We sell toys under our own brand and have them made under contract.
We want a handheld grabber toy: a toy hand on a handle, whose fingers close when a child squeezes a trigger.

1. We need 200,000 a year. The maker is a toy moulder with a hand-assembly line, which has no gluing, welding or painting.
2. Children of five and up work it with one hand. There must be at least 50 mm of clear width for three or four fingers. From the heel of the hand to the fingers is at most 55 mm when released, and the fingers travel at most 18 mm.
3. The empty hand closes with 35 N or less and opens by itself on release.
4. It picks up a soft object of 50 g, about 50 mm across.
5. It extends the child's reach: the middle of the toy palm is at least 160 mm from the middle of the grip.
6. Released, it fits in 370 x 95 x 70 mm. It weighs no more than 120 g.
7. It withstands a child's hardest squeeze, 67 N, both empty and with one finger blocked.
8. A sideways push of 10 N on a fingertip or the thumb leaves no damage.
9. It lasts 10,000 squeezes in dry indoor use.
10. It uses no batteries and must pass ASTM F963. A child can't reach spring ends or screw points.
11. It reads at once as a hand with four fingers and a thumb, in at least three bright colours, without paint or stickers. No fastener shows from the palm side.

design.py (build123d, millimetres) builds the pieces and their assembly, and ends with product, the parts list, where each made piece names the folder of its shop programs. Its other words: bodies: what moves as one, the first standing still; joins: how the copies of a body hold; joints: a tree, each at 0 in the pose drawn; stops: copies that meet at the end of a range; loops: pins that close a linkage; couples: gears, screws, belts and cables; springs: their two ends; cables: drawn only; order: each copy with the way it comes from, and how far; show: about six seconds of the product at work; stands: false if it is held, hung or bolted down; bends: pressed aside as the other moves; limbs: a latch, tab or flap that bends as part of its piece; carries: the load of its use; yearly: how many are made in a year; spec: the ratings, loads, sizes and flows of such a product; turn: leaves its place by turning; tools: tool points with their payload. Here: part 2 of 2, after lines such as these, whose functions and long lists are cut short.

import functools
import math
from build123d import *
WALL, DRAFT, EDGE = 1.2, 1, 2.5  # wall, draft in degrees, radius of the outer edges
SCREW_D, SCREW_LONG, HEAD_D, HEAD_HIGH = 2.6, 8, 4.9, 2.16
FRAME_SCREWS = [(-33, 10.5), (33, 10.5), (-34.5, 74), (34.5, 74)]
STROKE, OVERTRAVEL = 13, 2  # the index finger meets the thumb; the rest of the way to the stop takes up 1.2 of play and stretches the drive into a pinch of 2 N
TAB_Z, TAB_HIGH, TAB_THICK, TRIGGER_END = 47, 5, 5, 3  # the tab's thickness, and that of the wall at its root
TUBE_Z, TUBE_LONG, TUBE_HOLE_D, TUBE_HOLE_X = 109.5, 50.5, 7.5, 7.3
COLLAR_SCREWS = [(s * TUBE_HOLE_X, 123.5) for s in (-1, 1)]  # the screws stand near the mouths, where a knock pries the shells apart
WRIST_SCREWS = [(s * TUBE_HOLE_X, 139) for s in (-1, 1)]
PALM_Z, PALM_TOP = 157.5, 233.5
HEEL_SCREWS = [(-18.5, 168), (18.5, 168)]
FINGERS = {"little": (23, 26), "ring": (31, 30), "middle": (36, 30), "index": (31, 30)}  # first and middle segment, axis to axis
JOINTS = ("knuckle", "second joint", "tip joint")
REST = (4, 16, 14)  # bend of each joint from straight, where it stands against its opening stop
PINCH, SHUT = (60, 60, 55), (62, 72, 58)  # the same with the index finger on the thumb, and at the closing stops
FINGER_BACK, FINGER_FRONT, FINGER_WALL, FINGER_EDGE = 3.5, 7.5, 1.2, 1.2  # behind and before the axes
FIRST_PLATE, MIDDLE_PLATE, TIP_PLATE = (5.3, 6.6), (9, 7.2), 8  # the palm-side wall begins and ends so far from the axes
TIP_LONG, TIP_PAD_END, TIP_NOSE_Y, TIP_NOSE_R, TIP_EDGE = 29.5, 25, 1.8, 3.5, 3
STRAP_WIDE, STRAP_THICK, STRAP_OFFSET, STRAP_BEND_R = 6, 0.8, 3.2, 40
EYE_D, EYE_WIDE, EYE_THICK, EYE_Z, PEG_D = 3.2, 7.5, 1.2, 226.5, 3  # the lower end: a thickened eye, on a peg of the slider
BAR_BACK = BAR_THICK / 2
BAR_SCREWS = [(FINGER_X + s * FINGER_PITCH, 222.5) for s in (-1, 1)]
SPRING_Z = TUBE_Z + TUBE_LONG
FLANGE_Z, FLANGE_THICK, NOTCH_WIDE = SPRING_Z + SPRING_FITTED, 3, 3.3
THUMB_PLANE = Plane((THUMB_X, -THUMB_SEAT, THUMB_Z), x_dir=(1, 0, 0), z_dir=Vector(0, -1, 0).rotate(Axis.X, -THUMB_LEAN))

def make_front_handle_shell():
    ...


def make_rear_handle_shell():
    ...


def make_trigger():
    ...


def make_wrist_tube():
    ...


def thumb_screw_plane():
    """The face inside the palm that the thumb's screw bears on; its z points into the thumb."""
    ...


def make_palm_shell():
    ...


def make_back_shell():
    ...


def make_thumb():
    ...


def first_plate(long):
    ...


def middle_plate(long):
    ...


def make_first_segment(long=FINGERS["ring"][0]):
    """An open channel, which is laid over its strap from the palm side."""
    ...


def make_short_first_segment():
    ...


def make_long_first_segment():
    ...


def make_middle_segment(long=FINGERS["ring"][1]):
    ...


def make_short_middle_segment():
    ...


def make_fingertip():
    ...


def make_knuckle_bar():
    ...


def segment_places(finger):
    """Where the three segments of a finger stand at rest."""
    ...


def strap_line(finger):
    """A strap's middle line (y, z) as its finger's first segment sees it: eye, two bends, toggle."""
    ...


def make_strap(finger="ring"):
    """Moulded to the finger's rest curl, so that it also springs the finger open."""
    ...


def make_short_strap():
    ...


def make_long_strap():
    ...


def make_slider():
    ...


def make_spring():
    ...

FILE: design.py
def make_screw():
    with BuildPart() as screw:
        with BuildSketch(Plane.XZ):
            Polygon((0, -SCREW_LONG), (0.25, -SCREW_LONG), (SCREW_D / 2, 0.8 * SCREW_D - SCREW_LONG), (SCREW_D / 2, 0), (HEAD_D / 2, 0), (HEAD_D / 2, 1.25), (HEAD_D / 3, HEAD_HIGH), (0, HEAD_HIGH), align=None)
        revolve(axis=Axis.Z)
        with BuildSketch(Plane.XY.offset(HEAD_HIGH)):  # cross recess
            Rectangle(SCREW_D, 0.6)
            Rectangle(0.6, SCREW_D)
        extrude(amount=-1.2, mode=Mode.SUBTRACT)
    return screw.part


def screw_places(places, y=0):
    return [Plane((x, y + WALL, z), z_dir=(0, 1, 0)).location for x, z in places]


if __name__ == "__main__":
    little, ring, middle, index = (segment_places(finger) for finger in FINGERS)
    first_segment, middle_segment, fingertip, strap, screw = make_first_segment(), make_middle_segment(), make_fingertip(), make_strap(), make_screw()
    screws = screw_places(FRAME_SCREWS + COLLAR_SCREWS + WRIST_SCREWS + HEEL_SCREWS) + screw_places(BAR_SCREWS, BAR_BACK)
    assembly = Compound(children=[
        Location() * make_front_handle_shell(),  # Front handle shell-1
        Location() * make_rear_handle_shell(),  # Rear handle shell-1
        Location() * make_trigger(),  # Trigger-1
        Location((0, 0, TUBE_Z)) * make_wrist_tube(),  # Wrist tube-1
        Location() * make_palm_shell(),  # Palm shell-1
        Location() * make_back_shell(),  # Back shell-1
        THUMB_PLANE.location * make_thumb(),  # Thumb-1
        Location() * make_knuckle_bar(),  # Knuckle bar-1
        Location() * make_slider(),  # Slider-1
        Location((0, 0, SPRING_Z)) * make_spring(),  # Spring-1
        little[0] * make_short_first_segment(),  # Short first segment-1
        *[finger[0] * first_segment for finger in (ring, index)],  # First segment
        middle[0] * make_long_first_segment(),  # Long first segment-1
        little[1] * make_short_middle_segment(),  # Short middle segment-1
        *[finger[1] * middle_segment for finger in (ring, middle, index)],  # Middle segment
        *[finger[2] * fingertip for finger in (little, ring, middle, index)],  # Fingertip
        little[0] * make_short_strap(),  # Short strap-1
        *[finger[0] * strap for finger in (ring, index)],  # Strap
        middle[0] * make_long_strap(),  # Long strap-1
        *[place * screw for place in screws],  # Screw
        thumb_screw_plane().location * Rotation(180, 0, 0) * screw,  # Screw-13
    ])

BLUE, RED, GREEN = "#00aeea plastic", "#e9201f plastic", "#08d008 plastic"
SEGMENTS = ("first segment", "second segment", "fingertip")
COPIES = {  # first segment, middle segment, fingertip and strap of each finger
    "little": ("Short first segment-1", "Short middle segment-1", "Fingertip-1", "Short strap-1"),
    "ring": ("First segment-1", "Middle segment-1", "Fingertip-2", "Strap-1"),
    "middle": ("Long first segment-1", "Middle segment-2", "Fingertip-3", "Long strap-1"),
    "index": ("First segment-2", "Middle segment-3", "Fingertip-4", "Strap-2"),
}
SHELLS = ("Front handle shell-1", "Rear handle shell-1", "Palm shell-1", "Back shell-1")
CURL = [pinch - rest for rest, pinch in zip(REST, PINCH)]
LOWER_KINK, UPPER_KINK = 12.2, 4  # a strap's two bends, beyond the knuckle and the second joint: its pull brings them down to the first segment's yokes


def moulded(name, finish, material="PP", **more):
    return {name: {"folder": name.lower().replace(" ", "_"), "material": material, "finish": finish, **more}}


def finger_words(finger):
    """The bodies, pivots, stops and strap of one finger, and how it is put together."""
    places = segment_places(finger)
    first, middle, tip, strap = COPIES[finger]
    bodies, joints = [f"{finger} {s}" for s in SEGMENTS], [f"{finger} {j}" for j in JOINTS]
    run, root, end = f"{finger} strap", f"{finger} strap root", f"{finger} strap end"
    eye, _, corner, toggle = strap_line(finger)
    way, (first_long, middle_long) = (toggle - corner).normalized(), FINGERS[finger]
    lower, upper = Vector(-STRAP_OFFSET, LOWER_KINK), corner + way * UPPER_KINK
    frame, tip_frame, far = Plane(places[0]), Plane(places[2]), 2 * (first_long + middle_long)

    def at(point):
        return list(frame.from_local_coords((0, point.X, point.Y)))

    onward = list(frame.y_dir * way.X + frame.z_dir * way.Y)
    return {
        "bodies": dict(zip([*bodies, run], ([first], [middle], [tip], [strap]))),
        "joins": [[first, "Knuckle bar-1", "snap"], [middle, first, "snap"], [tip, middle, "snap"]],
        "joints": [*[{"name": name, "type": "hinge", "on": on, "moves": body, "at": list(place.position), "axis": [1, 0, 0], "range": [0, shut - rest]}
                     for name, on, body, place, rest, shut in zip(joints, ["frame", *bodies], bodies, places, REST, SHUT)],
                   {"name": f"{run} run", "type": "slide", "on": bodies[0], "moves": run, "at": at(lower), "axis": list(-frame.z_dir), "range": [0, STROKE]}],
        "stops": [{"joint": name, "at": 0, "between": pair} for name, pair in zip(joints, ([first, "Knuckle bar-1"], [middle, first], [tip, middle]))],
        "limbs": [{"name": root, "of": strap, "box": [[-far, -far, -far], [far, far, lower.Y]], "at": at(lower), "axis": [-1, 0, 0], "range": [0, CURL[0]]},
                  {"name": end, "of": strap, "box": [[-far, -far, upper.Y], [far, far, far]], "at": at(upper), "axis": [1, 0, 0], "range": [0, CURL[1]]}],
        "loops": [{"between": [root, "trigger"], "at": at(eye), "axis": [0, 1, 0]}, {"between": [end, bodies[2]], "at": at(toggle), "axis": [1, 0, 0]}],
        "bends": [[root, first], [strap, first], [end, middle]],
        # The strap fixes the sum of the three bends. An empty finger shares it in these ratios; round an object it adapts, between its stops
        "couples": [{"follows": name, "drive": "trigger", "ratio": curl / STROKE, "cable": True} for name, curl in zip(joints[1:], CURL[1:])],
        # The strap's own line of pull on the two outer joints: from its eye, through the palm's slot and over the yokes to its toggle; it is no second cord
        "cables": [{"d": STRAP_THICK / 2, "finish": BLUE, "through": [
            *[[body, [frame.origin.X, -STRAP_OFFSET, z], [0, 0, 1]] for body, z in (("trigger", EYE_Z + EYE_D), ("frame", PALM_TOP - 1))],
            *[[bodies[0], at(Vector(-STRAP_OFFSET, z)), list(frame.z_dir)] for z in first_plate(first_long)],
            *[[bodies[1], at(corner + way * z), onward] for z in middle_plate(middle_long)], [bodies[2], at(toggle), onward]]}],
        "order": [{"group": finger, "steps": [
            {"put": [middle]},
            {"put": [strap], "path": [list(Plane(places[1]).z_dir * 7), list(frame.z_dir * 60)]},  # eye first, in at the open back and out under the bridge
            {"put": [tip], "from": list(tip_frame.y_dir), "travel": 15, "aside": {strap: list(tip_frame.z_dir * 1.5 - tip_frame.y_dir)}},  # the toggle is then pressed down into the hooks
            {"put": [first], "from": list(-frame.y_dir), "travel": 20}]},
            {"put": [f"@{finger}"], "from": list(-frame.y_dir), "travel": 20}],
    }


WORDS = [finger_words(finger) for finger in FINGERS]


def gathered(key):
    return [item for words in WORDS for item in words[key]]


def screws_in(first, last):
    return {"put": [f"Screw-{k}" for k in range(first, last + 1)], "from": [0, 1, 0], "travel": 25}


product = {
    "name": "Trigger grabber toy",
    "yearly": 200000,
    "pieces": {
        **moulded("Front handle shell", RED), **moulded("Rear handle shell", RED), **moulded("Trigger", GREEN, "ABS"),
        **moulded("Wrist tube", "black plastic"),
        **moulded("Palm shell", BLUE), **moulded("Back shell", BLUE), **moulded("Thumb", BLUE),
        **moulded("Knuckle bar", BLUE), **moulded("Slider", BLUE),
        **moulded("Short first segment", BLUE), **moulded("First segment", BLUE), **moulded("Long first segment", BLUE),
        **moulded("Short middle segment", BLUE), **moulded("Middle segment", BLUE), **moulded("Fingertip", BLUE),
        **moulded("Short strap", BLUE, flexible=True), **moulded("Strap", BLUE, flexible=True), **moulded("Long strap", BLUE, flexible=True),
        "Spring": {"folder": "spring", "material": "spring steel", "finish": "zinc steel"},
        "Screw": {"bought": f"TAPPING {SCREW_D}x{SCREW_LONG}"},
    },
    "bodies": {"frame": ["Front handle shell-1"], "trigger": ["Trigger-1", "Slider-1"], **{name: copies for words in WORDS for name, copies in words["bodies"].items()}},
    "joins": [*[["Wrist tube-1", shell, "press"] for shell in SHELLS], *gathered("joins")],
    # The trigger's own lower stop, the end of its tabs' slots, lies OVERTRAVEL further on: that much is the drive's give
    "joints": [{"name": "trigger", "type": "slide", "on": "frame", "moves": "trigger", "at": [0, 0, TAB_Z], "axis": [0, 0, -1], "range": [0, STROKE]}, *gathered("joints")],
    "stops": [{"joint": "trigger", "at": 0, "between": ["Trigger-1", "Front handle shell-1"]}, {"joint": "trigger", "at": STROKE, "between": ["Fingertip-4", "Thumb-1"]}, *gathered("stops")],
    "limbs": gathered("limbs"),
    "loops": gathered("loops"),
    "bends": gathered("bends"),
    "couples": gathered("couples"),
    "springs": [{"copy": "Spring-1", "from": ["frame", [0, 0, SPRING_Z]], "to": ["trigger", [0, 0, FLANGE_Z]]}],
    # There is no supply, motor, sensor or electric cable: the user's hand drives every axis.
    "cables": gathered("cables"),
    "tools": [{"on": "Fingertip-3", "at": list((segment_places("middle")[2] * Location((0, -FINGER_FRONT, (TIP_PLATE + TIP_PAD_END) / 2))).position), "payload_kg": 0.05}],
    "order": [
        {"put": ["Palm shell-1"]},
        {"put": ["Thumb-1"], "from": list(THUMB_PLANE.z_dir), "travel": 15},
        {"put": ["Screw-13"], "from": list(-THUMB_PLANE.z_dir), "travel": 30},
        {"group": "stem", "steps": [
            {"put": ["Trigger-1"]},
            {"put": ["Wrist tube-1"], "from": [0, 0, 1], "travel": 100},
            {"put": ["Spring-1"], "from": [0, 0, 1], "travel": 45},
            {"put": ["Slider-1"], "turn": {"at": [0, 0, FLANGE_Z], "axis": [0, 0, 1], "angle": 90}, "from": [0, 0, 1], "travel": 20}]},  # it loads the spring, and the stem's head keeps it so
        {"put": ["@stem"], "from": [0, 1, 0], "travel": 30},
        {"group": "fingers", "steps": [{"put": ["Knuckle bar-1"]}, *gathered("order")]},
        {"put": ["@fingers"], "from": [0, 1, 0], "travel": 60},  # the straps' eyes drop over the slider's pegs
        {"put": ["Back shell-1"], "from": [0, 1, 0], "travel": 30},
        screws_in(7, 12),
        {"put": ["Front handle shell-1"], "from": [0, -1, 0], "travel": 30},
        {"put": ["Rear handle shell-1"], "from": [0, 1, 0], "travel": 30},
        screws_in(1, 6),
    ],
    "show": [
        {"move": {"trigger": STROKE}, "seconds": 1.5}, {"move": {"trigger": STROKE}, "seconds": 0.8}, {"move": {"trigger": 0}, "seconds": 1.2},
        {"move": {"trigger": STROKE}, "seconds": 1.2}, {"move": {"trigger": 0}, "seconds": 1.2},
    ],
    "carries": [{"on": ["Fingertip-2", "Fingertip-3", "Fingertip-4"], "newtons": 0.5}],
    "stands": False,  # it is held in the hand; set on its grip, it only just balances
    "spec": {"size": [86, None, 330], "grams": 101,
             "work": [{"drive": "trigger", "by": "hand", "out": "middle knuckle", "travel": CURL[0], "newtons": 30}],
             "loads": [{"joint": "trigger", "newtons": 67}]},
}
